We run end-of-line packing under contract in yarn mills and build and maintain our own equipment. We need a palletizing robot with a carton gripper, on its own stand, to replace hand stacking.

1. Volume is 60 a year. The making cost should be about €30,000 each without the control cabinet, with tooling paid off in the first year.
2. It handles cartons up to 50 kg, 500 to 580 mm across the gripped sides and 400 to 450 mm high. They are held by their sides, stay level and can be turned to any angle.
3. It stacks to 2,000 mm on 1,200 x 1,000 mm pallets that stand on the floor, centred 1,500 mm from the robot's turning axis. It picks from a 700 mm high conveyor up to 2,200 mm out. Work lies up to 150° either side of straight ahead.
4. It moves 400 cartons an hour, 6,000 hours a year.
5. It is anchored with M20 within 1,200 x 1,200 mm of floor, under beams at 3.7 m.
6. Our trucks must move it: at most 1,300 kg complete, on forks 120 x 50 mm at 650 mm centres. A replacement robot must keep the taught positions.
7. Sites give 380 V three-phase and air at 6 bar.
8. Our other tools need an ISO 9409-1-100-6-M8 tool face.
9. If power, air or a hose fails, neither arm nor carton may drop. It works inside a fence, to ISO 10218-1.
10. Air carries lint, at 5 to 40 °C. Repairs are done on site with hand tools and a hoist.
11. The maker is a general machine builder with machining, sheet-metal, welding and paint shops. It buys from foundries, forges, gear cutters, moulders, extruders and drive suppliers.

## Design

## What the stack asks of the arm

The gripper's tool face sits about 155 mm above a carton's top, and the wrist pivot 195 mm above that. The wrist therefore works from about 900 mm (first layer) to 2,350 mm (top layer). A shoulder at 1,690 mm lies near the middle, so one arm serves both ends.

With a gripper of about 37 kg, 87 kg hangs from the tool face. At 400 an hour, a cycle may take 9 s. A year brings 2.4 million grips, so the jaws are sized for fatigue.

## Choosing the arrangement

| Question | Taken | Weighed against it |
|---|---|---|
| Kind of machine | Jointed arm, four drives | Gantry with a vertical ram: 2,155 + 1,450 stroke + 400 guide = 4.0 m, above the 3.7 m beams |
| Keeping cartons level | Two passive parallelograms | A driven tilt axis: another motor, reducer and brake, and a fault tips the carton |
| Elbow drive | On the elbow | Motor and reducer at the shoulder with a crank: saves 47 kg x 9.81 x 1.0 m = 460 N m there, but adds a third linkage |
| Help for the shoulder | Gas spring | Counterweight: half of 3,870 N m at 0.4 m needs 490 kg |
| Waist cables | Up a hollow axis | An outside loop, which sweeps through lint and past the pallets |

The lower arm is 1,000 mm and the forearm 1,025 mm. The elbow never straightens past a 30.5° bend, so reach is 290 + √(1,000² + 1,025² + 2 x 1,000 x 1,025 x cos 30.5°) + 200 = 2,444 mm.

## Four axes against their loads

Rated torque is the motor's through its gearing at 80%, or less where the reducer sets the limit. "Needed" figures are estimates still to be tested.

| Axis | Needed | Available | Drive |
|---|---|---|---|
| Waist | 3,300 N m to start: 950 kg m² x 2.1 rad/s / 0.6 s | 4,900 peak | 5.5 kW, 37 x 80/24 = 123:1 |
| Shoulder | 3,870 N m held at full reach | 4,030 rated (35 x 144 x 0.8) | 5.5 kW |
| Elbow | 1,330 N m held | 1,560 rated | 2.9 kW, 129:1 |
| Flange | 84 N m: 6 kg m² x 4.2 rad/s / 0.3 s | 410 peak | 1 kW, 57:1 |

By estimate the shoulder holds its load without the gas spring, but with only 4% to spare. Weigh the arm's pieces and redo the sum before release; a leaking spring must not drop the arm. The spring pushes with 10 to 13 kN on a lever of at most 144 mm, which gives up to about 1.9 kN m. Fifteen M16 screws on a 200 mm circle carry 15 x 70 kN x 0.15 x 0.1 m = 15.7 kN m by friction, against a 9 kN m peak.

The waist reducer's own bearing takes 12,740 N m of tilting. Lifting while swinging asks about 10,900.

## Rods that keep the carton level

Wrist, gripper and carton weigh about 120 kg. With the gripper's long end turned outward, their centre lies about 270 mm from the pivot: 320 N m. With the forearm 20° up, the top rod's lever shrinks to 105 mm and its pull reaches 3.0 kN. The linkage's dead point is at 35°, so the pitch must end well before it.

Soft steel pins in sleeves stop the forearm just beyond its limits. They bend in a crash and are changed. Two soft steel cups do the same for the shoulder.

## Eight lines through a turning waist

The motor stands beside the axis and drives a hollow reducer through spur gears, which leaves a 60 mm bore. The lines twist over 500 mm between two clamps: 165° / 0.5 m = 330° per metre. Cables and hose are bought for ±360° per metre. A bow under the hub supplies the slack that twisting takes up.

## Gripping for millions of cycles

A 63 mm cylinder with a 20 mm rod pulls 2,803 mm² x 0.6 MPa = 1,680 N. Rubber at a friction of 0.8 then holds 2 x 0.8 x 1,680 = 2,690 N, against 490 N of weight. A check valve screwed into the gripping port keeps the grip if a hose fails.

The fixed jaw sees 1,680 N x 225 mm = 378 N m at its root. Over 490 x 12.7 mm that would be 29 MPa, in the bend about 38 by estimate, and 50 in a fast swing. I allow rolled 5052 a range of 51 MPa, so the margin would be thin. A 9.5 mm plate would reach 51 before the bend adds anything. A cracked jaw drops its carton, so the fixed one is 15.9 mm thick: 50 x (12.7/15.9)² = 32 MPa, without the notch of the back strip's four M5 holes near the root. Work that out before release, or glue the strip. Its bend ends 47.6 mm behind the gripping face, so the screws stand at 55 mm, their washers clear of it. The flange runs on to 90 mm, which gives the screws 35 mm of lever against the grip. The moving jaw is 9.5 mm with welded ribs. A floating joint keeps its tilt off the piston rod.

## Sixty a year: materials and processes

At this volume and price, patterns for sand casting pay and permanent dies for metre-long arms do not. Castings need draft, round corners and machined faces kept to a few set-ups.

| Pieces | Material | Process |
|---|---|---|
| Pedestal | S235 tube and plate | Sawn, cut, welded, then faced |
| Base | Cast iron | Sand cast, milled |
| Turntable | Ductile iron | Sand cast with cores, milled |
| Arms, triangle, rods, wrist, bracket, stand | Aluminium A356, T6 | Sand cast, milled |
| Pivot pins, shafts | 42CrMo4 | Turned, journals ground |
| Waist gears | 16MnCr5 | Turned, hobbed, case-hardened |
| Tool flange | C45 | Turned, drilled |
| Crash pins and cups | S235, left soft | Turned |
| Jaws | Aluminium 5052-H32 | Cut, bent |
| Gripper frame | Aluminium 6063-T6 T-slot | Sawn, drilled |
| Floor lid | Aluminium 5052-H32 | Spun |

An iron lower arm of the same shape would weigh about 150 kg more. At 0.45 m that adds 660 N m, and without the gas spring the load would pass the shoulder's rated torque. The base does not move, so iron serves there.

Motors with brakes, reducers, gas spring, bearings, linear guides, cylinder and valves are catalogue items.

## Building it and repairing it on site

1. Anchor the pedestal and bolt the base onto its two locating pins.
2. Lower the turntable with its reducer over the cable tube. Fit the hanging clamp, draw the lines up, then close the floor lid.
3. Fit the waist motor with its pinion, then the lower arm with its reducer, then the balancer.
4. Fit forearm, triangle, wrist and rods, and last the gripper.

Each motor comes out with its input gear. Setting holes take a pin to find each axis's zero again.

The floor lid hangs 116 mm below the feet, so off its pedestal the robot can't stand on the floor, and loose blocks can slip and tip it. Each robot comes with a welded frame, 880 mm square, of the pedestal's 150 x 100 tube laid flat, with a 25 mm plate on each corner: 100 + 25 = 125 mm high. The feet bolt to the plates with their own M16 screws. The frame weighs about 70 kg and the pedestal, left off, about 280: 1,140 - 280 + 70 = 930 kg, inside 1,300.

## Verdict against the brief

1. **Cost:** not costed. Four drives, catalogue reducers and sand patterns serve it, but the €30,000 isn't shown: price the pieces, with the patterns spread over the first 60, before release.
2. **Cartons:** width met, the jaws open from 448 to 648 mm. Height met, they end at most 350 mm below the carton's top. The flange turns 360° either way. Weight rests on the torque estimates; grip in an emergency stop is to be tested.
3. **Coverage:** met only with the pallet's long side facing the robot. Reach is about 2,430 mm at conveyor height, and the waist turns ±165°. The nearest first-layer carton needs the forearm 102° down, of 107°. With the short side facing, it would need 108°, a miss. Shorter legs wouldn't cure it: level with the shoulder, the wrist would be 1,150 - 200 - 290 = 660 mm out, and the elbow would have to close to 38.0°, where its range ends at 38.5°. The near row must be set down with the moving jaw toward the robot, which puts the flange 250 - 190 = 60 mm further out: 105° at the forearm and 42° at the elbow. The way past the lower arm and the base's connectors has to be checked.
4. **Rate:** about 8 s a cycle with a 150° swing, by estimate; to be tested, as is jaw life. The reducers' and twisting cables' life at 6,000 hours a year has to be worked out. A 300° swing, from one end of the work to the other, would take over 10 s and miss the rate. Can the conveyor always stand straight ahead, so that no swing passes 150°?
5. **Room:** met, 1,020 mm square at the floor and about 3,320 mm at the highest pose.
6. **Moving:** the mass budget is 990 kg. The pieces add up to about 1,140 by estimate, 15% over it but inside 1,300; weigh the first one. Fork tunnels are 134 x 72 mm. Locating pins keep the taught positions, to be tested on a swap.
7. **Supplies:** met for air, the grip is worked out at 6 bar. The 380 V goes to the separate cabinet, whose drives must suit the motors.
8. **Tool face:** met, six M8 on a 100 mm circle, a 63 mm recess and an 8 mm dowel hole.
9. **Failures:** missed while the elbow's fold ends on a pad: if limit and brake fail there, the forearm can throw its carton. For lost power, air or a hose, brakes and the check valve answer this; to be tested, with the ISO 10218-1 assessment.
10. **Lint and repair:** the arm's bearings are sealed, but the gripper's rails lie open and may need covers; to be tested in a mill. The drives' heat at 40 °C must be worked out, and changing pressed bearings with hand tools tried.
11. **Maker:** its shops and suppliers cover the table's processes, but spinning isn't named: ask if they can spin the floor lid.

Trade-offs I accept:
- The crush cups' 105 kN is calculated only. A sample must be crushed before release.
- I expect small voids in turntable and forearm, so the first castings are X-rayed, and feeders or chills changed until the loaded walls are sound.
- Up to about half a metre of cut edge on each of several castings, the pedestal's rails and the gripper's frame sides needs a hand file.
- The gripper can reach the lower arm when turned inward with the elbow folded. The controller must bar that pose; if the near row needs it, this stays open until the gripper or its path is changed.

One hazard I don't accept:
- The pad that ends the elbow's fold is for low speed only. At full speed the controller's limit and the brake must stop it. If they fail, the forearm can throw its carton, so a soft steel cup must replace the pad. It has to fit the 23 mm between the two arms and cost no more than 3° of fold, or the near row is lost; its size has to be worked out.

The elbow cup and the welded frame for the feet aren't in the model below yet, and I won't release it without both.

design.py (build123d, millimetres) builds the pieces and their assembly, and ends with product, the parts list, where each made piece names the folder of its shop programs. Its other words: bodies: what moves as one, the first standing still; joins: how the copies of a body hold; joints: a tree, each at 0 in the pose drawn; stops: copies that meet at the end of a range; loops: pins that close a linkage; couples: gears, screws, belts and cables; cables: drawn only; order: each copy with the way it comes from, and how far; show: about six seconds of the product at work; stands: false if it is held, hung or bolted down; mounted: what a wall, door or bench holds; yearly: how many are made in a year; spec: the ratings, loads, sizes and flows of such a product; drives: what moves each axis; tools: tool points with their payload. Part 1 of 6:

FILE: design.py
"""Four-axis palletizing robot on its pedestal, with a side-clamp carton gripper."""
import math
from bisect import bisect
from collections import namedtuple
from copy import deepcopy
from functools import cache
from itertools import accumulate

from build123d import *


# Links are drawn flat: X and Y lie in the arm's plane, and Z ("h") runs along the joint axes toward the near side.
# An outline is a list of corners (x, y, radius); a turned profile is a list of (radius, z).

# ---------------------------------------------------------------- axes and pose
SHOULDER = (-290, 1690)
LOWER_LENGTH, LOWER_ANGLE = 1000, 84
FORE_LENGTH, FORE_ANGLE = 1025, -9.5
REAR_LEG, FRONT_LEG = (385, 210), (-325, 230)  # the short sides of the two levelling parallelograms
TOOL_X = -200  # flange axis, from the wrist pivot
BASE_TURN, GRIP_TURN = 33, 26
DRAFT = 1.5
SLOPE = math.tan(math.radians(DRAFT))
UP, DOWN = (0, 0, 1), (0, 0, -1)
PIPE_THREAD = 16.662  # G 3/8
PITCH = {3: 0.5, 4: 0.7, 5: 0.8, 6: 1, 8: 1.25, 10: 1.5, 12: 1.75, 16: 2, 20: 2.5, PIPE_THREAD: 1.337}
CLEARANCE = {3: 3.4, 4: 4.5, 5: 5.5, 6: 6.6, 8: 9, 10: 11, 12: 13.5, 16: 17.5, 20: 22}
CAP_HEAD = {3: 5.5, 4: 7, 5: 8.5, 6: 10, 8: 13, 10: 16, 12: 18, 16: 24, 20: 30}
COUNTERBORE = {5: 10, 6: 11, 8: 15, 10: 18, 12: 20, 16: 26}
CLAMP_HOLE = 8  # drilled through the castings for the screws that hold them on the mill's plate
PLAY, PILOT_PLAY = 0.03, 0.15  # off the shaft of every turned pilot, and of the reducers' large ones
TIGHT, SNUG = 0.06, 0.01  # interference of outer rings in aluminium, and of the thin ball bearing in iron (J7)
LEAD = 0.5  # lead-in chamfer
EDGE = 0.4  # chamfer on the machined edges that a hand meets
RING_LEAD = (1.2, 30)  # width and angle of the lead-in for an O-ring, whose mouth clears the ring
SEAL_CONE = (4.5, 6)  # a shaft enters its lip seal by a cone that is so much smaller across, and so long (DIN 3760)
# Diamond locating pins to DIN 6321 C. Each bears only across its line to a round dowel or a pilot, so that the distance between the two may vary
Diamond = namedtuple("Diamond", "d head shank depth")
FOOT_DIAMOND, SHOULDER_DIAMOND, BRACKET_DIAMOND, FLANGE_DIAMOND = Diamond(16, 22, 12, 12), Diamond(16, 13, 12, 12), Diamond(10, 18, 6, 9), Diamond(8, 10, 6, 9)
SETTING_PIN = 8  # a pin of this size finds an axis's zero: it passes through two reamed holes


def polar(r, angle, at=(0, 0)):
    return (at[0] + r * math.cos(math.radians(angle)), at[1] + r * math.sin(math.radians(angle)))


def plus(a, b):
    return tuple(p + q for p, q in zip(a, b))


def ring(across, count, start=0, at=(0, 0)):
    return [polar(across / 2, start + 360 * k / count, at) for k in range(count)]


def grid(xs, ys):
    return [(x, y) for x in xs for y in ys]


def along(at, turn, points):
    return [polar(v, turn + 90, polar(u, turn, at)) for u, v in points]


def level(points, z):
    return [(x, y, z) for x, y in points]


ELBOW = polar(LOWER_LENGTH, LOWER_ANGLE, SHOULDER)
WRIST = polar(-FORE_LENGTH, FORE_ANGLE, ELBOW)

# ---------------------------------------------------------------- pedestal
PEDESTAL_HEIGHT, PEDESTAL_SIDE = 1000, 880
LEG, RAIL_HEIGHT, LEG_WALL, RAIL_WALL, TUBE_CORNER = 150, 100, 6, 5, 12
TOP_SHEET, TOP_OPENING = 19.05, (570, 570, 40)  # the opening lets a driver reach the waist screws
TOP_PLATE, TOP_FACED_FROM = 17, 150  # once welded, the plate is faced to this thickness under the base's feet, flat to 0.2
FLOOR_PLATE, FLOOR_PLATE_SIDE, FLOOR_PLATE_OUT = 15.88, 240, 70  # it stands out beyond both outer faces of its leg
ANCHORS = [(-36, LEG / 2), (LEG / 2, -36)]  # M20, one close beside each of those faces
LEG_LENGTH = PEDESTAL_HEIGHT - TOP_PLATE - FLOOR_PLATE
RAIL_LENGTH = PEDESTAL_SIDE - 2 * LEG
LEG_AT = (PEDESTAL_SIDE - LEG) / 2
CORNERS, FOOT_BOLT_AT = (45, 135, 225, 315), 505
FOOT_BOLTS = [polar(side, a + 90, polar(FOOT_BOLT_AT, a)) for a in CORNERS for side in (-65, 65)]
FOOT_PINS, FOOT_PIN = [polar(FOOT_BOLT_AT, a) for a in CORNERS[::2]], (16, 40)  # one round and one relieved, so that a robot that is changed keeps its taught points

# ---------------------------------------------------------------- base (z from the pedestal's top)
BASE_LOW, BASE_TOP, BASE_WALL = 12, 232, 9
BASE_PLAN_LOW, BASE_PLAN_TOP = (430, 230, 172), (410, 120, 172)  # half width, half flank, run of the corner faces
FOOT_AT, FOOT_RADIUS, FOOT_HEIGHT, FOOT_SEAT = 420, 138, 32, 26
HOUSING_HALF, HOUSING_REAR = 240, -565
TUNNEL_X, TUNNEL_WIDTH, TUNNEL_Z, TUNNEL_HEIGHT = 324, 134, 181, 72  # for the forks of a lift truck
NECK_RADIUS, NECK_WALL, NECK_TOP = 226, 14, 318
HUB_RADIUS, HUB_LOW, HUB_TOP, WAIST_SEAT = 160, 195, 240, 235
SKIRT_BORE, SKIRT_LOW, BASE_RIB, BASE_RIB_LOW = 274, 115, 16, 60  # a ring under the hub and a deep rib to each foot carry the arm's tilting moment
FLOOR_LEDGE, FLOOR_LEDGE_TOP, FLOOR_SHEET, LID_OPENING, LID_SIZE = 30, 24, 1.9, 290, 340  # the floor shuts the wiring in; its lid gives way to the waist's screws and drain
FLOOR_SCREWS = [*grid((-410, 410), (-190, 0, 190)), *grid((-215, 0, 215), (382, -540)), *grid((-220, 220), (-400,))]
LID_SCREWS = ring(318, 6)
LID_BORE, LID_DEPTH, LID_CORNER, LID_BEND = 284, 124, 20, 4  # inside the lid's dish, which hangs behind the pedestal's upper rails
STOP_PAD_TOP, STOP_Y, STOP_NOTCH, STOP_SOCKET = 265, -345, 84, (170, 240)  # the notch's width, and the two ends of the socket in its floor
STOP_PIN, STOP_PRESS, STOP_TOP, STOP_SLEEVE = 40, 0.06, 334, (52, 34)  # the soft steel pin bends in a crash and takes the waist's 2 kJ; it is then changed
ZERO_ANGLE, ZERO_RADIUS, ZERO_PIN, WAIST_SETTING = -70, 388, (20, 100), 358
ZERO_POST = polar(ZERO_RADIUS, ZERO_ANGLE)
BUNDLE, BUNDLE_RING = ((12, 205), (7, 250), (12, 150), (7, 100), (11, 290), (8, 328), (10, 5), (8, 45)), 19  # the lines through the waist: diameter and angle
BUNDLE_TURN = -90  # of their places in the base: they are untwisted when the arm points ahead
CLAMP_SIDE, CLAMP_WIDTH, CLAMP_Z, CLAMP_FOOT = 64, 20, 76, 17  # their clamps in the base and on the turntable
BASE_CLAMP_LENGTH, BASE_CLAMP_SCREWS, TABLE_CLAMP_SCREWS = 106, grid((-42, 42), (STOP_Y,)), grid((-54, 54), (0,))
# The lines twist along the axis, between a clamp that hangs from the base's hub and one that stands on two posts on the turntable
TWIST_LENGTH, TWIST_BOW = 500, 18  # under the hub each line bows outward: the slack that its twist takes up
DROP_BEND, RETURN_BEND = 80, 56  # the bundle drops into the lid's dish and enters the hanging clamp from below
POST_FLATS, POST_LENGTH, POST_STUD = 10, 60, 8
HANGER_SHEET, HANGER_BEND, HANGER_KNEE, HANGER_LEAN, HANGER_END = 4.76, 5, 8, 10, -47  # above its knee the hanger leans away from the lines
HANGER_BORE, HANGER_SCREWS = 70, grid((-43, 43), (13,))  # its flange lies round the hub's grommet
HANGER_PINS, HANGER_PIN, HANGER_PIN_DEPTH, HANGER_PIN_PLAY = grid((-43, 43), (-30,)), (6, 20), 12, 0.4
SERVICE_LOOP, SERVICE_LOOP_Y, SERVICE_BEND = (30, 135), -427, 52  # between panel and clamp the lines lie in a U, so that the panel comes 300 mm out still wired
PANEL_SIZE, PANEL_SHEET, PANEL_Z, PANEL_OPENING = (450, 190), 4.76, 118, (400, 146)
PANEL_SCREWS = grid((-213, 0, 213), (-84, 84))
SOCKETS, SOCKET_CUT, SOCKET_HOLES = [(-165, 5), (-85, 5)], (36, 112), grid((-16, 16), (-65, 65))  # heavy connectors, size 24 B
HATCH_AT, HATCH_SIZE, HATCH_CUT, HATCH_SHEET = (112, 36), (170, 76), (130, 56), 1.9
HATCH_SCREWS = [(-75, 0), (75, 0)]
UNIONS = grid((85, 140), (-30, -56))
BOARD_SIZE, BOARD_THICKNESS, BOARD_AT, BOARD_STANDOFF = (70, 110), 1.6, (-5, 0), 15
BOARD_SCREWS = grid((-30, 30), (-50, 50))
BATTERY_SCREWS = [(-45, 0), (45, 0)]
EARTH_STUD, EARTH_SCREW = (-125, -50), (-125, -440)  # inside the panel, and under the deck
LUG_THICKNESS, LOCK_WASHER, SEAL_WASHER = 1, 0.8, 1.5

# ---------------------------------------------------------------- bought drives, with their catalogues' outer sizes
Motor = namedtuple("Motor", "side length cap flange spigot boss circle screw shaft reach key")
BIG_MOTOR = Motor(176, 270, 55, 18, 114.3, 3, 200, 12, 35, 70, 10)
ELBOW_MOTOR = BIG_MOTOR._replace(length=210)
WRIST_MOTOR = Motor(100, 160, 35, 10, 95, 3, 115, 8, 19, 45, 6)
# A reducer stands on z = 0, its input side; the case flange lies from "seat" to "seat + flange", the output face at "length".
Reducer = namedtuple("Reducer", "outside body seat flange length output circle screws screw hub")
WAIST_GEAR = Reducer(390, 330, 8, 35, 98, 280, 364, 16, 12, 100)
SHOULDER_GEAR = Reducer(325, 284, 65, 30, 125, 245, 304, 16, 12, 70)
ELBOW_GEAR = Reducer(280, 240, 54, 25, 104, 216, 260, 12, 12, 70)
WRIST_GEAR = Reducer(145, 123, 30, 20, 65, 105, 134, 12, 6, 35)
WAIST_OUTPUT, SHOULDER_PLACES = ring(220, 12, 15), ring(200, 18, 10)
# At 70 kN each and a friction of 0.15 the shoulder's 15 screws carry 15.7 kNm; its pilot centres the arm, and a diamond pin keeps its zero
SHOULDER_OUTPUT, SHOULDER_DOWELS = [p for k, p in enumerate(SHOULDER_PLACES) if k % 6 != 3], SHOULDER_PLACES[3::12]
ELBOW_OUTPUT, WRIST_OUTPUT = ring(160, 12) + ring(192, 12, 15), ring(44, 6) + [polar(42, a) for a in (60, 120, 240, 300)]
# At 16 kN each the flange's ten screws carry 720 Nm; its lip centres it, and a diamond pin keeps its zero
WRIST_DOWELS = [polar(40, a) for a in (0, 150)]
SHOULDER_DOWEL_DEPTH, WRIST_DOWEL_DEPTH = 21, 11  # both reducers come with two pin holes; the first is used
SHOULDER_BOLT_SEAT = 25
# Grease goes in on a reducer's motor side, passes through it, and leaves by a drain on its output side
DRAINS = {WAIST_GEAR: (70, 0), SHOULDER_GEAR: SHOULDER_PLACES[9], ELBOW_GEAR: polar(99, 240), WRIST_GEAR: (-40, 0)}
WAIST_RATIO, SHOULDER_RATIO, ELBOW_RATIO, WRIST_RATIO = 37, 144, 129, 57
BIG_SEAL, WRIST_SEAL, LINK_SEAL, MAIN_SEAL = (70, 90, 10), (35, 52, 7), (40, 55, 7), (55, 75, 8)  # shaft, bore, width
LINK_BEARING, MAIN_BEARING, EYE_BEARING = (30, 55, 17), (45, 75, 20), (25, 42, 20)  # 32006, 32009, GE 25 UK-2RS
SPIGOT_DEPTH, SEAL_DEPTH = 5, 20  # below a motor's face

# ---------------------------------------------------------------- turntable (z from its underside)
TABLE_Z, TABLE_RADIUS, TABLE_TOP, TABLE_LIP = 1325, 300, 90, 312
TABLE_SEAT_RADIUS, TABLE_GROOVE, TABLE_FLANGE, TABLE_WALL = 196, (200, 284, 77), 30, 18  # a lightening groove from below leaves this flange and wall round the gears
TABLE_RIBS = {a: 22 if a in (135, 180) else 12 for a in range(0, 360, 45)}  # across the groove; those under the cheek are thicker
DECK = [(-352, 80, 12), (-352, -90, 60), (-300, -235, 60), (-130, -293, 200), (250, -293, 25), (250, -100, 20), (-255, -100, 30), (-255, 80, 12)]
DECK_LOW, DECK_TOP, BRACKET_SEAT, BRACKET_PAD = 84, 101, 105, (85, 320, 170)  # the pad's middle in X, its length and its width
STRIKER, STRIKER_Z, STRIKER_POST = [(-280, 66, 6), (-318, 30, 30), (-370, 30, 8)], (14, -16), (-260, 22, -35)  # half its outline; the post's X, radius and lower end
FRONT_RIB, FRONT_RIB_Y, FRONT_RIB_WIDTH = [(-290, 8, 3), (-322, 8, 3), (-350, DECK_LOW + 4, 3), (-290, DECK_LOW + 4, 3)], (-20, 20), 14
ZERO_TAB, ZERO_TAB_Z = 374, (12, 26)
MODULE, PINION_TEETH, WHEEL_TEETH, BACKLASH = 2.5, 24, 80, 0.1
WAIST_MOTOR_ANGLE = 70
TOWER = polar(MODULE * (PINION_TEETH + WHEEL_TEETH) / 2, WAIST_MOTOR_ANGLE)
TOWER_RADIUS, TOWER_TOP, TOWER_FLANGE = 62, 235, 30
CHAMBER_RADIUS, CHAMBER_TOP = 160, 72
WHEEL_Z, WHEEL_WIDTH, WHEEL_BORE, WHEEL_SCREWS = 37, 25, 90, ring(112, 6)
PINION_LOW, PINION_FACE, PINION_STEM, PINION_HUB, PINION_LENGTH, PINION_SEAT = 35, 30, 48, 70, 194, 60
# The sealed 6815 takes the teeth's load off the motor's shaft. It is pressed on the pinion, floats in the tower's bore above the seal, and comes out with the motor
PINION_BEARING, PINION_BEARING_Z, PINION_COLLAR, PINION_SEAL, PINION_SEAL_Z = (75, 95, 10), 128, (80, 6), (70, 95, 10), 112
PINION_TIP = MODULE * (PINION_TEETH + 2)
TUBE_OUTSIDE, TUBE_BORE, TUBE_COLLAR, TUBE_COLLAR_HEIGHT, TUBE_LENGTH = 70, 60, 84, 15, 208
TUBE_WAY, TUBE_LAND, TUBE_RING_Z = 74, 32, 24  # the reducer's bore, and the land with the O-ring that shuts it
CHEEK_RADIUS, CHEEK_FAR, CHEEK_NEAR, SHOULDER_MOTOR_H, CHEEK_SCREW_SEAT = 190, -150, -60, -180, -130
CHEEK_AT = (SHOULDER[0], SHOULDER[1] - TABLE_Z)
CHEEK_LEG = [(-280, 20, 12), (-70, 20, 12), (-70, 120, 200), (-112, 340, 20), (-455, 320, 20), (-444, 219, 150)]
CHEEK_POCKET, CHEEK_POCKET_CORNER, CHEEK_WEB = [(-316, 112), (-96, 112), (-125, 345), (-415, 345), (-424, 222)], 20, 32
CHEEK_FLARE = ((-1, 42, -28), (13, 24, -46), (38, 11, -61), (100, -4, -87))  # the leg flares into the table: height above it, how far the foot stands out, and its rear end
CHEEK_STOPS, STOP_RADIUS = ((44, -1), (209, 1)), 226  # each stop stands square to the radius at this angle, and its lug lies on this side
# A soft steel cup folds by 32 mm under 105 kN: 3.4 kJ, the loaded arm and its rotor at full speed with the drive pushing on. It is then changed
CUP_BORE, CUP_WALL, CUP_FLOOR, CUP_HEIGHT, CUP_RIM, CUP_SEAT = 40, (2.5, 3), 5, 60, (52, 4), 42  # the wall is thinnest at the floor, where the first fold starts
CUP_BUFFER = (50, 6, 6)  # diameter, height and spigot; it takes a slow touch, is glued in over the screw, and is changed with the cup
CHEEK_LUG, CHEEK_LUG_H = [(150, 24, 5), (183, 24, 5), (192, CUP_SEAT - 3, 14), (251, CUP_SEAT - 3, 4), (251, 59, 8), (144, 150, 30), (100, 150, 5)], (-120, -31)
CUP_FACE, CUP_FACE_END, CUP_FACE_ROOM, CUP_FACE_CUTTER = (202, 268), -80, 24, 19.05  # the cup's seat is milled: the cutter's run along the radius, its depth and its room
CHEEK_PARTING, STOP_H = CHEEK_NEAR - 3, -54
SHOULDER_SETTING, SETTING_H = 10, -85  # the setting holes lie at this angle on the arm, and meet when it stands upright

# ---------------------------------------------------------------- lower arm (X from the shoulder to the elbow)
ARM_PARTING, ARM_WALL = 110, 12
ARM_ROWS = [  # x, y0, y1, h0, h1, fullness (near, far)
    (-48, 45, 216, 50, 300, (6, 5)), (30, -10, 221, 30, 302, (6, 5)), (88, -52, 223, 15, 302, (6, 5)), (137, -72, 218, 5, 297, (5.5, 5)),
    (200, -90, 186, 5, 274, (4.5, 5)), (270, -94, 167, 22, 249, (4, 5)), (360, -90, 161, 58, 233, (3.5, 5)), (460, -88, 160, 76, 227, (3.5, 5)),
    (690, -90, 160, 78, 224, (3.5, 5)), (770, -102, 160, 78, 220, (3.5, 5)), (840, -134, 160, 78, 192, (3.5, 5)), (915, -152, 152, 80, 128, (3.5, 5))]
ROOT_RADIUS, ROOT_FAR, ROOT_NEAR, ROOT_FLANGE, ROOT_OPENING = 190, -20, 128, 32, 116
HEAD_RADIUS, HEAD_FAR, ELBOW_FACE, HEAD_FLOOR, HEAD_RIM, HEAD_DISH = 182, 71, 75, 115, 134, 158
BALANCER_PIN, BALANCER_H, LUG_FACE = (50, 143), 200, 305
BALANCER_SLOT, SLOT_H = [(-130, 170, 24), (-130, -150, 24), (234, -150, 24), (97, 202, 54), (-14, 186, 3), (-25, 241, 24)], (132, 266)
# The rear wall carries the beam's pull past the slot: it flares into the root's disc and thickens inward. Both walls meet the slot's floor in a cove
ARM_FLARE, ARM_FLARE_FAR = [(181, -93, 200), (274, -93, 14), (274, -50, 14), (110, -50, 14), (80, -120, 14), (111, -154, 14)], 50
ARM_REAR_WALL = [(110, -10, 8), (132, -10, 8), (137, -57, 25), (230, -61, 200), (410, -86, 10), (410, -130, 10), (110, -130, 10)]
SLOT_COVE = 20
LUG_DIMPLE, LUG_PANEL, LUG_PANEL_FLOOR, LUG_EYE = [(52, 52, 5), (126, -8, 5), (126, 58, 5)], (130, 62, 38, 150, 18), 292, (60, 20)
ARM_WINDOW = (580, 55, 130, 70)
ARM_HOLDERS, ARM_HOLDER_H = [(298, 55), (700, 50)], (258, 230)
ARM_STOP, ARM_STOP_POCKET, ARM_STOP_END = [(171, -10, 16), (258, -10, 10), (242, 98, 10), (159, 64, 16)], (222, 38, 20, 60, 8, 9), -109
# The lug's wide foot ties it to the root's disc; inside the arm it is cored out, and a bulkhead backs it
ARM_STOP_FOOT, ARM_STOP_BLEND, ARM_BULKHEAD = [(132, -70, 12), (282, -30, 30), (260, 124, 30), (98, 128, 12), (156, 30, 140)], 10, (226, 50, 24, 320, 6, 8)
ARM_STOP_CORE, ARM_STOP_CORE_END = (201, 38, 32, 40, 15), -30
# The elbow folds against a pad between two lugs, 5 degrees beyond its range; each lug's face lies on a radius of the elbow.
ELBOW_STOP_SPAN, ELBOW_STOP_H, ELBOW_PAD, ARM_STOP_ANGLE, FORE_STOP_ANGLE = (192, 256), (57, 75), (52, 15, 15), 153.4, 183
ARM_ELBOW_STOP = [*((*polar(r, ARM_STOP_ANGLE, (LOWER_LENGTH, 0)), 5) for r in ELBOW_STOP_SPAN), (755, 20, 6), (795, 20, 6)]
ARM_ELBOW_POCKET = [(808, 80, 4), (780, 94, 4), (774, 40, 4)]
# Places that no feeder reaches are cored out from inside: the corner between beam and root, the back of the accessory pad, and the boss for the balancer pin's tip
ARM_CORNER_CORE, ARM_CORNER_CORE_END = [(-10, 155, 8), (42, 155, 8), (42, 202, 8), (-2, 197, 12)], 74
ARM_PAD_THICKNESS, ARM_TIP_CORE = 14, 19
ELBOW_SETTING = 167  # its setting holes lie on this radius, and meet when the forearm stands square to the arm

# ---------------------------------------------------------------- forearm (X from the elbow, the wrist at -X)
FORE_WALL = 9
FORE_ROWS = [(-1030, -46, 46, -46, 46), (-960, -54, 52, -49, 49), (-844, -47, 75, -51, 51), (-700, -38, 103, -54, 53), (-552, -39, 127, -58, 54),
             (-400, -59, 147, -63, 55), (-292, -88, 160, -66, 55), (-160, -140, 170, -68, 55), (-40, -171, 172, -68, 55)]
DRUM_RADIUS, DRUM_FAR, DRUM_NEAR, DRUM_RECESS, ELBOW_MOTOR_H, MOTOR_PAD = 180, -74, 65, 290, -105, 126
DRUM_TAIL, TAIL_RADIUS, TAIL_POCKET = 155, 62, (192, 0, 14, 46, 6)  # the lobe behind the drum
NOSE_RADIUS, NOSE_HALF = 56, 55
FORE_WINDOW = [(-678, 19, 10), (-564, 22, 18), (-564, 66, 18), (-678, 43, 10)]
FORE_VENTS, FORE_VENT = (-915, -845, -775), (44, 30)
FORE_STOP, FORE_STOP_POCKET = [(-196, 62, 4), (-250, 6, 6), *((*polar(r, FORE_STOP_ANGLE), 4) for r in ELBOW_STOP_SPAN[::-1])], [(-236, 4, 3), (-204, 4, 3), (-205, 36, 3)]
FORE_STOP_ROOT = 40
# Two soft steel pins in sleeves end the forearm's pitch against the level triangle, so that a crash does not pass through the top rod. Each bends, takes the 480 J of forearm,
# load and rotor with the drive pushing on, and is then changed. Upward, a land on the forearm meets the triangle's pin at 21.5 degrees and stops by 30, 5 short of the dead point.
# Downward, the pin in its tail meets the triangle's lug at 107.7 degrees and stops by 113, short of the wrist motor; it also meets the lower arm if the elbow overstretches
PITCH_STOPS, EAR_PIN, TAIL_PIN_RADIUS, TAIL_PIN_ANGLE = (-21.5, 107.7), (-207, 290), 213, 25
EAR_PIN_H, EAR_BOSS_H, TAIL_PIN_TOP, PIN_BOSS = (22, 260), 160, 140, 41
TAIL_PIN, TAIL_PIN_FOOT = polar(TAIL_PIN_RADIUS, TAIL_PIN_ANGLE), TAIL_PIN_TOP - STOP_TOP + STOP_SOCKET[0]
FORE_LAND_AT, FORE_LAND_H = plus(along((0, 0), -PITCH_STOPS[0], [EAR_PIN])[0], (0, -STOP_SLEEVE[0] / 2)), (-12, 53)
FORE_LAND = [(-70, -50, 8), (70, -50, 8), (34, 0, 12), (-34, 0, 12)]
# While the top rod is off, the wrist's bridge rests on a buffer under the nose.
BRIDGE_ANGLE, NOSE_STOP_ANGLE, NOSE_STOP_RADIUS, NOSE_STOP_SEAT, NOSE_STOP_HALF, NOSE_BUFFER = 228, 251, 80, 25, 24, (40, 10)
FORE_HOLDERS, FORE_HOLDER_H = [(-500, 34), (-870, 8)], (-65, -56)
FORE_PLATE_AT, FORE_PLATE_H, FORE_PLATE_TURN = (-215, 95), -73, 0
FORE_SPARE_PAD, FORE_SPARE_H = (-853, 4), 56

# ---------------------------------------------------------------- triangle, rods and their pivots
PIVOT_GAP, PIVOT_FIXED, PIVOT_LONG, PIVOT_EYE, PIVOT_BOSS = 5, 50, 90, 60, 46
PIN_FLANGE, PIN_FLANGE_HEIGHT, PIN_SCREWS = 80, 8, ring(60, 6, 30)
CAP_SIZE, CAP_HEIGHT, CAP_SCREWS = 88, 7, ring(72, 4, 45)
LINK_SPACER, MAIN_SPACER = 6, 54  # the shoulder between the cups of a bearing pair
SHIM = 0.5  # the spacer between its cones is so much shorter; a pack of 0.5 to 1.3, chosen for each pair, takes up the bearings' tolerance and sets the preload
LINK_H, ROD_H = 170, 115  # far faces of the rear link's and the top rod's eyes
TRIANGLE_H, TRIANGLE_HUB, TRIANGLE_HUB_H = (238, 276), 70, (170, 280)
TRIANGLE_OUTLINE = [(-345, 200, 10), (-165, 118, 420), (-8, -104, 66), (185, 88, 600), (396, 176, 10), (368, 254, 10), (30, 115, 720), (-305, 254, 10)]
TRIANGLE_POCKET = [(-278, 190, 6), (-153, 130, 400), (-6, -72, 50), (175, 102, 560), (326, 167, 8), (310, 208, 8), (30, 94, 700), (-264, 219, 6)]
TRIANGLE_ARC = (104, 48, 130, 40)  # radius, from and to, width
TRIANGLE_EAR, TRIANGLE_HOLDER, TRIANGLE_HOLDER_H = [(-315, 240, 5), (-178, 170, 5), (-148, 322, 46), (-240, 346, 46), (-266, 246, 18)], (-212, 283), 285
# On the far side a deep, ribbed back carries the two pitch stops' load to the hub
TRIANGLE_BACK, TRIANGLE_BACK_H = [(-335, 203, 10), (-160, 124, 420), (-44, -36, 20), (60, 5, 20), (130, 105, 20), (0, 128, 200), (-178, 196, 40), (-154, 317, 40), (-236, 339, 40), (-262, 238, 20), (-310, 245, 10)], 183
TRIANGLE_CELLS = [[(-272, 208, 12), (-193, 166, 14), (-201, 256, 14)], [(-162, 134, 12), (-116, 115, 12), (-105, 140, 12), (-151, 159, 12)],
                  [(-82, 84, 20), (-56, 44, 10), (-12, 74, 8), (-12, 105, 8), (-80, 122, 14)], [(12, 74, 8), (62, 40, 10), (92, 86, 10), (12, 102, 8)]]
TRIANGLE_REAR_BACK, TRIANGLE_REAR_BACK_H = [(30, -30, 10), (182, 93, 600), (388, 175, 5), (360, 248, 5), (10, 108, 10)], 223
TRIANGLE_LUG, TRIANGLE_LUG_END = [(-90, -36, 20), (-30, 0, 20), (30, 0, 10), (12, 58, 12), (-90, 50, 20)], 103
HUB_CAP, HUB_CAP_HEIGHT, HUB_CAP_SCREWS = 136, 8, ring(112, 6, 30)
SHAFT_FLANGE, SHAFT_SCREWS, SLEEVE_END = 104, ring(84, 6, 30), -88
STUB_FLANGE, STUB_FLANGE_HEIGHT, STUB_PILOT, STUB_SCREWS = 118, 15, 60, ring(94, 6)
EYE_BLEND = 50  # between a rod and its eyes
LINK_BOW, LINK_WIDTH, LINK_BOSS, LINK_BODY_H = 103, 100, 54, (173, 217)
LINK_POCKETS, LINK_POCKET_WIDTH, LINK_DIMPLE = ((0.11, 0.42), (0.575, 0.875)), 66, 0.497  # as parts of the bow's length
LINK_PADS, LINK_PAD = (0.065, 0.927), (16, 46, 4)
ROD_WIDTH, ROD_BODY_H, ROD_POCKETS, ROD_POCKET_WIDTH = 64, (136, 173), ((100, 350), (385, 640), (675, 925)), 38
ROD_DIMPLES, ROD_DIMPLE = [(a[1] + b[0]) / 2 for a, b in zip(ROD_POCKETS, ROD_POCKETS[1:])], 22

# ---------------------------------------------------------------- balancer, its bracket and the link stand
BALANCER_FOOT = (315, 1540)
BRACKET_Z = TABLE_Z + BRACKET_SEAT
BRACKET_OUTLINE = [(-85, 1432, 10), (255, 1432, 10), (275, 1462, 40), (392, 1535, 44), (285, 1622, 30), (262, 1652, 10), (112, 1652, 40), (-85, 1505, 30)]
BRACKET_H, BRACKET_WALL, BRACKET_SOLE, BRACKET_TOP = (107, 293), 18, 1458, 1655
SOLE_X = (-70, 240)
LEDGE_X, LEDGE_LOW, LEDGE_H = (138, 260), 1618, (72, 258)  # the ledges that carry the stand
BRACKET_SCREWS, BRACKET_DOWELS = grid((-40, 45, 130), (165, 235)), [(0, 200), (200, 200)]  # x, h
DOWEL = (10, 30)  # bracket and stand each sit on one round dowel and one diamond pin
DOWEL_SEATS = [("dowel", DOWEL[0], DOWEL[1] / 2 + 1), ("diamond pin", BRACKET_DIAMOND.shank, BRACKET_DIAMOND.depth + 1)]
BRACKET_HOLDER, HARNESS_HOLE, HARNESS_BORE = (10, 1474), (88, 1466), 36  # the harness crosses in a groove of the sole, below the gas spring's lowest swing
PIN_COVER, PIN_COVER_SHEET = [(252, 1446, 3), (268, 1469, 40), (375, 1536, 34), (277, 1615, 30), (252, 1647, 3)], 1.9
PIN_COVER_SCREWS = grid((291,), (1518, 1540, 1562))
STAND_H, STAND_SOLE, STAND_FOOT_X, STAND_FOOT_H = (110, 160), 1677, (136, 286), (72, 290)
STAND_OUTLINE = [(96, 1662, 6), (272, 1662, 6), (232, 1810, 300), (125, 1935, 10), (52, 1885, 10), (84, 1770, 300)]
STAND_WINDOW = [(155, 1692, 6), (191, 1692, 6), (143, 1830, 5)]
STAND_PANEL, STAND_PANEL_DEPTH = [(109, 1680, 9), (251, 1680, 9), (218, 1803, 280), (168, 1862, 9), (85, 1826, 9), (99, 1772, 280)], 4
STAND_SCREWS, STAND_DOWELS = grid((160, 238), (88, 275)), grid((199,), (88, 275))
EYE_LENGTH, EYE_WIDTH, EYE_RADIUS, EYE_FOOT = 240, 50, 40, 136
EYE_SCREWS = grid((-55, 55), (-12, 12))
SPRING_BARREL, SPRING_LENGTH, SPRING_ROD, SPRING_FLANGE = 94, 250, 34, 16
EYE_PIN_FLANGE, EYE_PIN_SHANK, EYE_PIN_LENGTH, EYE_PIN_SCREWS = 86, 34, 195, ring(62, 4, 45)
EYE_SPACER = 57  # between a ball and the wall across from its pin's shoulder: it backs the ball as the pin is pressed in, and keeps it there

# ---------------------------------------------------------------- wrist (from its pivot)
WRIST_OUTLINE = [(-282, -108, 14), (-40, -80, 60), (45, -25, 20), (40, 45, 20), (-150, 168, 120), (-310, 262, 10), (-350, 205, 10), (-297, 160, 50)]
WRIST_WINDOW = [(-182, -12, 10), (-48, -4, 12), (-182, 95, 22)]
WRIST_PLATE_H, WRIST_LUG_H, WRIST_FAR_H = (70, 106), (60, 110), (-100, -60)
WRIST_FAR_ARM = [(-190, -100, 10), (-30, -70, 60), (20, -20, 10), (0, 40, 10), (-90, -22, 80), (-190, -22, 10)]
BARREL_RADIUS, BARREL_LOW, BARREL_TOP = 97, -135, -15
VALVE_AT, VALVE_SCREWS = (-195, -58), [(0, -9), (18, 9)]
FLANGE_SIZE, FLANGE_HEIGHT, FLANGE_LIP, FLANGE_RECESS = 125, 45, 3, 63  # tool face to ISO 9409-1-100-6-M8
FLANGE_SCREWS, FLANGE_DOWEL = ring(100, 6, 30), (50, 0)
FLANGE_SETTING, FLANGE_PORT_Z = 6, 33  # a fork with two such pins finds the flange's zero, in the barrel and the flange's rim
LINE_PITCH, CLIP_HEIGHT, CLIP_SCREW, CLIP_EAR = 6, 6.5, (0, -26), 5  # the gripper's lines are held at both ends of their coil
WRIST_CLIP, ADAPTER_CLIP = (TOOL_X - BARREL_RADIUS, -55, 0), -105
COIL_AT, COIL_RADIUS, COIL_TURNS = (TOOL_X - 94, -34, -106), 32, 7
WRIST_OUTPUT_Y = BARREL_LOW - (WRIST_GEAR.length - WRIST_GEAR.seat - WRIST_GEAR.flange)

# ---------------------------------------------------------------- gripper (from the tool face; the jaws close along Y)
ADAPTER_SIZE, ADAPTER_HEIGHT, ADAPTER_SINK = (330, 150), 25, 6.5
PROFILE, FRAME_X, FRAME_Y = (40, 80), 145, (-282, 600)  # T-slot section 40 x 80, slot 8
SLOT_MOUTH, SLOT_LIP, SLOT_WIDTH, SLOT_DEPTH, PROFILE_CORE = 8.2, 4.3, 20, 12.2, 6.8
FRAME_Z = -ADAPTER_HEIGHT - PROFILE[1] / 2
FRAME_LOW = -ADAPTER_HEIGHT - PROFILE[1]
CROSS_LENGTH = 2 * FRAME_X - PROFILE[0]
ADAPTER_SCREWS = grid((-FRAME_X, FRAME_X), (-55, 55))
CYLINDER_PLATE_Y, CYLINDER_PLATE, GRIP_STROKE = 220, 16, 150  # the jaw meets the carton after this much of its stroke
CROSS_Y = (-247, CYLINDER_PLATE_Y, FRAME_Y[1] - PROFILE[0] / 2)  # the sides run on past the first, and back the whole of the fixed jaw's flange
CYLINDER_SIDE, CYLINDER_BORE, STROKE, CYLINDER_NOSE, CYLINDER_SCREWS = 75, 63, 200, 45, grid((-28.25, 28.25), (-28.25, 28.25))  # ISO 15552
ROD_THREAD, ROD_PITCH, ROD_END, ROD_NUT = 16, 1.5, 32, 8
FLOAT_LENGTH, FLOAT_SOCKET, FLOAT_STUD = 50, 14, 22  # a floating joint keeps the jaw's tilt off the piston rod
JAW_SHEET, JAW_BEND, JAW_WIDTH, JAW_SLOT, JAW_SLOT_X = 9.53, 15, 490, 56, (-136, 0, 136)
FIXED_JAW_Y, FIXED_JAW_HEIGHT, FIXED_JAW_FLANGE, FIXED_JAW_SLOTS = -192, 356, 90, ((112, 282),)
FIXED_JAW_SHEET, FIXED_JAW_BEND, FIXED_FACING_TOP = 15.88, 31.75, 50  # the fixed jaw has no ribs, and is the thicker one
FIXED_JAW_SCREWS = (-87, -29, 29, 87, FRAME_X, -FRAME_X)
JAW_WASHER = (8.7, 13.5, 2.5)  # a wedge-locking pair: on it the screws end just short of the slot's floor
FACING, FACING_TOP, FACING_EDGE = 2, 26, 1  # white rubber on the gripping faces
FACING_SEAM, STRIP_SHEET, STRIP_LOW = 213, 4.76, 88  # the seam across the moving jaw's rubber, and the strip on the fixed jaw's back
STRIP_TOP = FIXED_JAW_BEND + FIXED_JAW_SHEET
STRIP_SCREWS = grid((-225, -75, 75, 225), (-(STRIP_TOP + STRIP_LOW) / 2,))  # flush and painted over: the jaw's root bears no weld
MOVING_JAW_Y, MOVING_JAW_HEIGHT, MOVING_JAW_FLANGE, MOVING_JAW_SLOTS = 460, 364, 100, ((38, 202), (224, 290))
SCALLOP, SCALLOP_X = 62, (-177, -59, 59, 177)
RIB_X, RIB_SHEET, RIB_LENGTH, RIB_DEPTH = (-215, -68, 68, 215), 7.94, 292, 80
GUIDE_HEIGHT, GUIDE_Y, GUIDE_LENGTH, GUIDE_HOLES = 36, 420, 320, (-120, -60, 0, 60, 120)  # profile rail, size 25
CARRIAGE_Y, CARRIAGE_LENGTH, CARRIAGE_SCREWS = 518, 105, grid((-17.5, 17.5), (-25, 25))
LUG_SIZE, LUG_MITRE, LUG_Y, LUG_SCREWS = (220, 40, 100), 30, 535, grid((-88, 88), (-10, 10))  # the rod's lug backs the jaw's flange from carriage to carriage
SENSOR_BOX, SENSOR_BOX_X, SENSOR_BOX_SCREWS = (110, 30, 19), -45, [(-45, 0), (45, 0)]
JAW_TOP = FRAME_LOW - GUIDE_HEIGHT

# ---------------------------------------------------------------- conduit
CONDUIT, HOLDER_LIFT, HOLDER_SCREWS, HOLDER_SOLE = 42, 35, [(-40, 0), (40, 0)], 5
HOLDER_GRIP, HOLDER_TOP, GUARD_SCREWS, GUARD_SHIFT = 45, 66, [(-12, 0), (12, 0)], 22
PLATE_SHEET, PLATE_REACH, PLATE_SCREWS, PLATE_HOLDER_TURN = 6.35, 105, [(-14, 0), (14, 0)], 50
GUARD_SIZE, GUARD_SHEET = (184, 76, 56), 1.9
BAND_X, BAND_WIDTH, BAND_RISE, BAND_SHEET = 17, 42, 20, 4.76
TIES, TIE_WIDTH = (368, 392, 575, 602), 8  # along the lower arm

# ================================================================ holes, listed once for the design and the machines
Holes = namedtuple("Holes", "name kind d depth places way lead angle fine", defaults=(DOWN, 0, 45, None))


def tapped(name, size, depth, places, way=DOWN, fine=None):
    """Coarse threads, unless a fine pitch is given."""
    return Holes(name, "tap", size, depth, places, way, fine=fine)


def drilled(name, d, depth, places, way=DOWN):
    return Holes(name, "drill", d, depth, places, way)


def reamed(name, d, depth, places, way=DOWN):
    return Holes(name, "ream", d, depth, places, way)


def sunk(name, size, depth, places, way=DOWN):
    """Clearance holes with a countersink for ISO 10642."""
    return Holes(name, "drill", CLEARANCE[size], depth, places, way, (2.24 * size - CLEARANCE[size]) / 2)


def bored(name, d, depth, places, way=DOWN, lead=LEAD):
    """Flat-bottomed seats with a lead-in."""
    return Holes(name, "bore", d, depth, places, way, lead)


def ring_seat(name, d, depth, places, way=DOWN):
    """Seats that an O-ring enters."""
    return Holes(name, "bore", d, depth, places, way, *RING_LEAD)


def grease_port(name, depth, places, way=DOWN):
    return [tapped(name, 8, 10, places, way), drilled(name, 5, depth, places, way)]


def lead_length(width, angle):
    return round(width / math.tan(math.radians(angle)), 3)


def counterbored(name, size, depth, places, way=DOWN):
    return Holes(name, "counterbore", COUNTERBORE[size], depth, places, way)


def pilot(holes):
    """Diameter and full depth of the drill that opens a hole."""
    if holes.kind == "tap":
        pitch = holes.fine or PITCH[holes.d]
        return round(holes.d - pitch + 0.01, 1), holes.depth + 2.5 * pitch
    return (holes.d - 0.2 if holes.d <= 13 else holes.d - 0.5, holes.depth + 0.5) if holes.kind == "ream" else (holes.d, holes.depth)


def clamping(places, way=DOWN):
    return drilled("clamping holes", CLAMP_HOLE, 700, places, way)


def turned(profile):
    with BuildPart() as part:
        with BuildSketch(Plane.XZ):
            Polygon(*[p for p, q in zip(profile, profile[1:] + profile[:1]) if math.dist(p, q) > 1e-6], align=None)
        revolve(axis=Axis.Z)
    return part.part


def cut(table):
    """Cuts a table of holes from the part in hand."""
    for holes in table:
        r, (d, depth) = holes.d / 2, pilot(holes)
        full = depth if holes.kind == "ream" else holes.depth
        point = 0 if holes.kind in ("bore", "counterbore") else d / 2 / math.tan(math.radians(59))
        tool = turned([(0, -0.2), (r + holes.lead, -0.2), *([(r + holes.lead, 0), (r, lead_length(holes.lead, holes.angle))] if holes.lead else []),
                       (r, full), (d / 2, full), (d / 2, depth), (0, depth + point)])
        add([Plane(place, z_dir=holes.way) * tool for place in holes.places], mode=Mode.SUBTRACT)


def threads(table):
    """The tapped holes of a bought unit."""
    return [{"male": False, "d": h.d, "pitch": h.fine or PITCH[h.d], "from": list(p), "to": [a + h.depth * w for a, w in zip(p, h.way)]}
            for h in table if h.kind == "tap" for p in h.places]


# ================================================================ cast shapes
def outline(corners):
    """A face inside straight lines that meet in round corners."""
    arcs = []
    for before, (x, y, r), after in zip(corners[-1:] + corners[:-1], corners, corners[1:] + corners[:1]):
        here = Vector(x, y)
        a, b = (Vector(*before[:2]) - here).normalized(), (Vector(*after[:2]) - here).normalized()
        half = math.acos(a.dot(b)) / 2
        arcs.append((here + a * (r / math.tan(half)), here + (a + b).normalized() * (r / math.sin(half) - r), here + b * (r / math.tan(half))))
    face = Face(Wire([e for arc, following in zip(arcs, arcs[1:] + arcs[:1]) for e in (Edge.make_three_point_arc(*arc), Edge.make_line(arc[2], following[0]))]))
    return face if face.normal_at().Z > 0 else -face


def oblong(x, y, length, width, r, turn=0):
    return [(*polar(v, turn + 90, polar(u, turn, (x, y))), r) for u, v in ((-length / 2, -width / 2), (length / 2, -width / 2), (length / 2, width / 2), (-length / 2, width / 2))]


def disc(r, at=(0, 0)):
    return Face(Wire.make_circle(r, Plane((*at, 0))))


def belt(large, small, distance):
    """The face round a circle at the origin and a smaller one on +X."""
    angle = math.degrees(math.acos((large - small) / distance))
    rear, nose = [polar(large, a) for a in (angle, 180, -angle)], [polar(small, a, (distance, 0)) for a in (-angle, 0, angle)]
    return Face(Wire([Edge.make_three_point_arc(*rear), Edge.make_line(rear[2], nose[0]), Edge.make_three_point_arc(*nose), Edge.make_line(nose[2], rear[0])]))


def drawn(face, z0, z1, edge=0, draft=DRAFT):
    """The face raised from z0 to z1, narrowing by the draft, with its far edge rounded."""
    with BuildPart() as part:
        extrude(face, amount=abs(z1 - z0), taper=draft)
        if edge:
            fillet(part.faces().sort_by(Axis.Z)[-1].edges(), edge)
    return (part.part if z1 > z0 else part.part.mirror(Plane.XY)).translate((0, 0, z0))


def slab(face, z0, z1, parting, edge=0):
    """A plate or boss from z0 to z1, drafted both ways from the parting."""
    return drawn(face, parting, z0, edge) + drawn(face, parting, z1, edge)


def pocket(face, z, depth, edge=4):
    """A cast pocket in a face at z; a negative depth lies in a face that looks down."""
    return drawn(face, z + math.copysign(1, depth), z - depth, edge, 8)


def blended(faces, radius):
    """The faces joined, with their inside corners rounded."""
    with BuildSketch() as joined:
        add(faces)
        known = [v for face in faces for v in face.vertices()]
        fillet([v for v in joined.vertices() if min(v.distance_to(k) for k in known) > 0.01], radius)
    return joined.face()

def widened(face, by):
    """The face, so much larger on every side."""
    if len(face.edges()) == 1:
        return disc(face.edge().radius + by).translate(face.edge().arc_center)
    return Face(face.outer_wire().offset_2d(by)) if by else face


def faced(face, place, way=DOWN, rise=0):
    """The top of a boss that a cutter meets that way, and the plane it lies in. The boss has narrowed by its draft over "rise"."""
    return widened(face, -abs(rise) * SLOPE), Plane(place, x_dir=(1, 0, 0), z_dir=-Vector(way))


def break_edges(lands):
    """Chamfers the rims of faced bosses on the part in hand."""
    for face, plane in lands:
        collar = drawn(widened(face, EDGE / 2), -2 * EDGE, EDGE / 2, draft=0) - drawn(widened(face, 2 * EDGE), -3 * EDGE, EDGE, draft=45)
        add(plane * collar, mode=Mode.SUBTRACT)


def rod(r, z0, z1, at=(0, 0)):
    return Solid.make_cylinder(r, abs(z1 - z0), Plane((*at, min(z0, z1))))


def bar(x, y, z):
    """A block between two limits along each axis."""
    return Solid.make_box(x[1] - x[0], y[1] - y[0], z[1] - z[0], Plane((x[0], y[0], z[0])))


def seams(part, where=lambda p: True):
    """The edges that the last feature made where it met the rest."""
    return [e for e in part.edges(Select.NEW) if where(e.position_at(0.5))]


def section(x, y0, y1, z0, z1, n, mid, slope, side):
    """The outline across X at x: y0 to y1 wide at height mid, z0 to z1 high. n: 2 an ellipse, 3 full, 6 nearly square; (above, below) if they differ. Both halves lean in from mid by slope, the draft."""
    y, half, edges = (y0 + y1) / 2, (y1 - y0) / 2, []
    for high, power in zip((z1 - mid, z0 - mid), n if isinstance(n, tuple) else (n, n)):
        if abs(high) < 1e-6:
            edges.append(Edge.make_line((x, y1, mid), (x, y0, mid)))
            continue
        lean = min(slope * abs(high), 0.6 * half)
        turns = [k * math.pi / 400 for k in range(401)]
        rise = [abs(math.sin(t)) ** (2 / power) if 0 < k < 400 else 0 for k, t in enumerate(turns)]
        fine = [Vector(x, y + (half - lean * r) * math.copysign(abs(math.cos(t)) ** (2 / power), math.cos(t)), mid + high * r) for t, r in zip(turns, rise)]
        run = [0, *accumulate((b - a).length for a, b in zip(fine, fine[1:]))]
        spots = [(bisect(run, s := run[-1] * k / 12) - 1, s) for k in range(1, 12)]
        points = [fine[0], *(fine[i] + (fine[i + 1] - fine[i]) * ((s - run[i]) / (run[i + 1] - run[i])) for i, s in spots), fine[-1]]
        ways = [Vector(0, -lean, way * high).normalized() * (run[-1] / 12) for way in (1, -1)]
        edges.append(Edge.make_spline(points, ways, parameters=list(range(13)), scale=False))
    return Wire([edges[side < 0], Edge.make_line((x, y0, mid), (x, y1, mid))] if side else edges)


def rounded(s, depth, how):
    """Rows that close the end s over depth: a "dome", a barrel about "y" or "z" (which narrows at its tip, for draft), or "flat" with an edge of that radius."""
    x, y0, y1, z0, z1, n, mid = s
    y, out = (y0 + y1) / 2, []
    for f in (0.12, 0.2, 0.3, 0.4, 0.5, 0.6, 0.7, 0.8, 0.87, 0.93, 0.97, 0.99, 1):
        fy, fz = {"dome": (f, f), "y": (1, f), "z": (f, 1 - (1 - f) ** 4 * 1.3), "flat": (1, 1)}[how]
        edge = abs(depth) * (1 - f) * (how == "flat")
        out.append((x + depth * (1 - math.sqrt(1 - f * f)), y + (y0 - y) * fy + edge, y + (y1 - y) * fy - edge, mid + (z0 - mid) * fz + edge, mid + (z1 - mid) * fz - edge, n, mid))
    return out


def even(rows):
    """Rows at even steps, on curves that pass through the given ones and never overshoot them: a loft through uneven sections bulges."""
    flat = [(*r[:5], *(r[5] if isinstance(r[5], tuple) else (r[5], r[5])), r[6]) for r in rows]
    steps = [math.hypot(b[0] - a[0], max(abs(v - u) for u, v in zip(a[1:5], b[1:5]))) for a, b in zip(flat, flat[1:])]
    rates = [[(v - u) / h for u, v in zip(a, b)] for a, b, h in zip(flat, flat[1:], steps)]
    slopes = [rates[0], *([2 * p * q / (p + q) if p * q > 0 else 0 for p, q in zip(a, b)] for a, b in zip(rates, rates[1:])), rates[-1]]
    out, count = [], min(max(round(sum(steps) / 15), 20), 40)
    for i in range(count):
        s, k = i * sum(steps) / (count - 1), 0
        while k < len(steps) - 1 and s > steps[k]:
            s, k = s - steps[k], k + 1
        t, h = s / steps[k], steps[k]
        r = [(1 + 2 * t) * (1 - t) ** 2 * a + t * (1 - t) ** 2 * h * p + t * t * (3 - 2 * t) * b + t * t * (t - 1) * h * q for a, b, p, q in zip(flat[k], flat[k + 1], slopes[k], slopes[k + 1])]
        out.append((*r[:5], (r[5], r[6]), r[7]))
    return out


def laid(rows, wall, start, end, past):
    rows = [(*r[:5], r[5] if len(r) > 5 else 2.5, r[6] if len(r) > 6 else (r[3] + r[4]) / 2) for r in rows]
    if wall:
        slope = lambda k, i: (rows[min(k + 1, len(rows) - 1)][i] - rows[max(k - 1, 0)][i]) / (rows[min(k + 1, len(rows) - 1)][0] - rows[max(k - 1, 0)][0])
        rows = [(r[0], *(r[i] + wall * math.hypot(1, slope(k, i)) * (1 if i % 2 else -1) for i in range(1, 5)), *r[5:]) for k, r in enumerate(rows)]
    for way, how in ((1, start), (-1, end)):
        first, rest = (rows[0], rows[1:]) if way > 0 else (rows[-1], rows[-2::-1])
        first = (first[0] + way * (wall if how else -past * bool(wall)), *first[1:])
        rows = ((rounded(first, way * max(how[0] - wall, 1), how[1]) if how else [first]) + rest)[::way]
    return even(rows)


def body(rows, wall=0.0, start=None, end=None, side=0, past=1.0, draft=1.5, at=Plane.XY):
    """A smooth solid along X through rows (x, y0, y1, z0, z1, n, mid); n and mid may be left off; mid = z0 (a flat bottom) is for solid bodies with square or dome ends only.
    start, end: (depth, "dome", "y", "z" or "flat") closes that end inside the first or last x, round or with an edge radius, and the next row lies further in than depth; None cuts it square and leaves it open.
    With wall: the room inside, which runs past an open end. side: 1 or -1 gives only what lies above or below mid; a room then reaches 1 past it, so that a half shell is the one less the other. at: where X, Y and Z lie."""
    rows = [(*r[:6], r[6] - side * bool(wall)) for r in laid(rows, wall, start, end, past)]
    near = [(rows[max(k - 1, 0)], rows[min(k + 1, len(rows) - 1)]) for k in range(len(rows))]
    steep = [min(math.hypot(1, max(abs(b[1] - a[1]), abs(b[2] - a[2])) / (b[0] - a[0])), 4) for a, b in near]
    return Solid.make_loft([at * section(*r, math.tan(math.radians(draft)) * s, side) for r, s in zip(rows, steep)])


# ================================================================ castings
# Each has a blank (its outside, with "stock" on the faces that are machined), a room (what cores leave empty) and a table of holes.
SIDE = Location(Plane.XZ)


def motor_seat(name, motor, seal, at, way, depth, seal_depth=SEAL_DEPTH):
    """Spigot recess, seal seat and screws under a motor whose face is at "at"; the screws stand square to X."""
    face = Plane(at, x_dir=(1, 0, 0), z_dir=way)
    return [bored(name + " spigot", motor.spigot, SPIGOT_DEPTH, [at], way),
            bored(name + " seal seat", seal[1], seal_depth - SPIGOT_DEPTH, [tuple(face.from_local_coords((0, 0, SPIGOT_DEPTH)))], way),
            tapped(name + " screws", motor.screw, depth, [tuple(face.from_local_coords(p)) for p in ring(motor.circle, 4, 45)], way)]


def pin_seat(name, at, h, length, way):
    """Where a link pin is fixed: its flange lies on the face at h."""
    return [bored(name + " pin bore", LINK_SEAL[0], length, [(*at, h)], way), tapped(name + " pin screws", 6, 14, level([plus(at, p) for p in PIN_SCREWS], h), way)]


def eye_seat(name, at, h, way):
    """Where a link pin's bearings sit: the seal is at the face at h, the cap at the other."""
    back, inner = h + way[2] * PIVOT_EYE, LINK_SEAL[2] + LINK_BEARING[2]
    other = (0, 0, -way[2])
    return [bored(name + " inner bearing", LINK_BEARING[1] - TIGHT, inner, [(*at, h)], way),
            bored(name + " shoulder", LINK_BEARING[1] - 7, LINK_SPACER, [(*at, h + way[2] * inner)], way, 0),
            bored(name + " outer bearing", LINK_BEARING[1] - TIGHT, PIVOT_EYE - inner - LINK_SPACER, [(*at, back)], other),
            tapped(name + " cap screws", 5, 12, level([plus(at, p) for p in CAP_SCREWS], back), other)]


def pin_core(at, h0, h1):
    return rod(LINK_SEAL[0] / 2 - 3, h0 - 30, h1 + 30, at)


def stop_core(at, h0, h1):
    """It goes right through, so that a drift can drive a bent pin out."""
    return rod(STOP_PIN / 2 - 4, h0 - 20, h1 + 20, at)


def eye_core(at, h0):
    return rod(LINK_BEARING[1] / 2 - 6.5, h0 - 30, h0 + PIVOT_EYE + 30, at)


def main_seat(name, at, h0, h1):
    """The seats of a pair of main bearings, one from each face."""
    depth = MAIN_SEAL[2] + MAIN_BEARING[2]
    return [bored(name + " near bearing", MAIN_BEARING[1] - TIGHT, depth, [(*at, h1)]), bored(name + " far bearing", MAIN_BEARING[1] - TIGHT, depth, [(*at, h0)], UP)]


def in_lengths(beam, *stations):
    """The same beam, its long faces ended at these X."""
    ends = [-2000, *stations, 2000]
    first, *rest = [deepcopy(beam & bar(x, (-400, 400), (-400, 400))) for x in zip(ends, ends[1:])]
    return first + rest


def holder_pad(at, turn=0):
    return outline(oblong(*at, 116, 48, 14, turn))


# ---------------------------------------------------------------- base
PANEL_PLANE = Plane((0, HOUSING_REAR + (PANEL_Z - BASE_LOW) * SLOPE, PANEL_Z), x_dir=(1, 0, 0), z_dir=(0, -1, SLOPE))
BASE_HOLES = [
    clamping(level([polar(178, a) for a in (30, 150, 210, 330)], NECK_TOP)),
    counterbored("foot screws", 16, FOOT_HEIGHT - FOOT_SEAT, level(FOOT_BOLTS, FOOT_HEIGHT)),
    drilled("foot screws", CLEARANCE[16], FOOT_SEAT + 1, level(FOOT_BOLTS, FOOT_SEAT)),
    reamed("locating pins", FOOT_PIN[0], FOOT_HEIGHT + 2, level(FOOT_PINS, 0), UP),
    bored("reducer pilot", WAIST_GEAR.output, HUB_TOP - WAIST_SEAT, [(0, 0, HUB_TOP)]),
    bored("tube seat", TUBE_COLLAR, TUBE_COLLAR_HEIGHT, [(0, 0, WAIST_SEAT)]),
    drilled("reducer screws", CLEARANCE[16], WAIST_SEAT - HUB_LOW + 1, level(WAIST_OUTPUT, WAIST_SEAT)),
    reamed("zero pin", ZERO_PIN[0], 22, [(*ZERO_POST, STOP_PAD_TOP)]), tapped("earth screw", 6, 12, [(*EARTH_SCREW, HUB_LOW)], UP),
    reamed("setting hole", SETTING_PIN, 16, [(*polar(WAIST_SETTING, ZERO_ANGLE), STOP_PAD_TOP)]),
    bored("stop pin", STOP_PIN, STOP_SOCKET[1] - STOP_SOCKET[0], [(0, STOP_Y, STOP_SOCKET[1])]),
    *grease_port("drain", WAIST_SEAT - HUB_LOW + 1, [(*DRAINS[WAIST_GEAR], HUB_LOW)], UP),
    tapped("floor screws", 5, FLOOR_LEDGE_TOP - BASE_LOW + 2, level(FLOOR_SCREWS, BASE_LOW), UP),
    tapped("clamp screws", 6, 14, level(BASE_CLAMP_SCREWS, CLAMP_Z + CLAMP_SIDE / 2), UP),
    tapped("hanger screws", 6, 12, level(HANGER_SCREWS, HUB_LOW), UP), reamed("hanger pins", HANGER_PIN[0], HANGER_PIN_DEPTH + 1, level(HANGER_PINS, HUB_LOW), UP),
    tapped("panel screws", 6, 12, [tuple(PANEL_PLANE.from_local_coords(p)) for p in PANEL_SCREWS], tuple(-PANEL_PLANE.z_dir))]


def base_shell(wall):
    """The eight-sided body and the connector housing, "wall" inside their skin."""
    def plan(half, flank, run, z):
        a, c = half - wall, flank - wall * 0.5
        quarter = [(a, c), (a - run, c + run)]
        points = quarter + [(-x, y) for x, y in quarter[::-1]]
        return outline([(x, y, 24 - wall) for x, y in points + [(-x, -y) for x, y in points]]).translate((0, 0, z))

    with BuildPart() as shell:
        loft([plan(*BASE_PLAN_LOW, BASE_LOW), plan(*BASE_PLAN_TOP, BASE_TOP - 1.2 * wall)], ruled=True)
        fillet(shell.faces().sort_by(Axis.Z)[-1].edges(), 14 - wall)
        housing = oblong(0, HOUSING_REAR / 2 + wall * 0.75, 2 * (HOUSING_HALF - wall), -HOUSING_REAR - wall * 1.5, 26 - wall * 1.2)
        add(drawn(outline(housing), BASE_LOW, BASE_TOP - 2 - 1.2 * wall, 12 - 0.8 * wall))
        if not wall:
            fillet(seams(shell, lambda p: abs(p.X) > HOUSING_HALF - 10 and 60 < p.Z < BASE_TOP - 30), 12)
    return shell.part


def tunnels(wall, length):
    with BuildPart() as part:
        with BuildSketch(Plane.XZ):
            with Locations((-TUNNEL_X, TUNNEL_Z), (TUNNEL_X, TUNNEL_Z)):
                RectangleRounded(TUNNEL_WIDTH + 2 * wall, TUNNEL_HEIGHT + 2 * wall, 8 + wall)
        extrude(amount=length / 2, both=True)
    return part.part


def floor_plan(inset):
    """The base's outline from below, so far inside its skin."""
    half, flank, run = BASE_PLAN_LOW
    a, c, side, front = half - inset, flank - inset / 2, HOUSING_HALF - inset, flank + run - inset
    right = [(side, HOUSING_REAR + inset), (side, side - a - c), (a, -c), (a, c), (a + c - front, front)]
    return outline([(x, y, 15) for x, y in right + [(-x, y) for x, y in right[::-1]]])
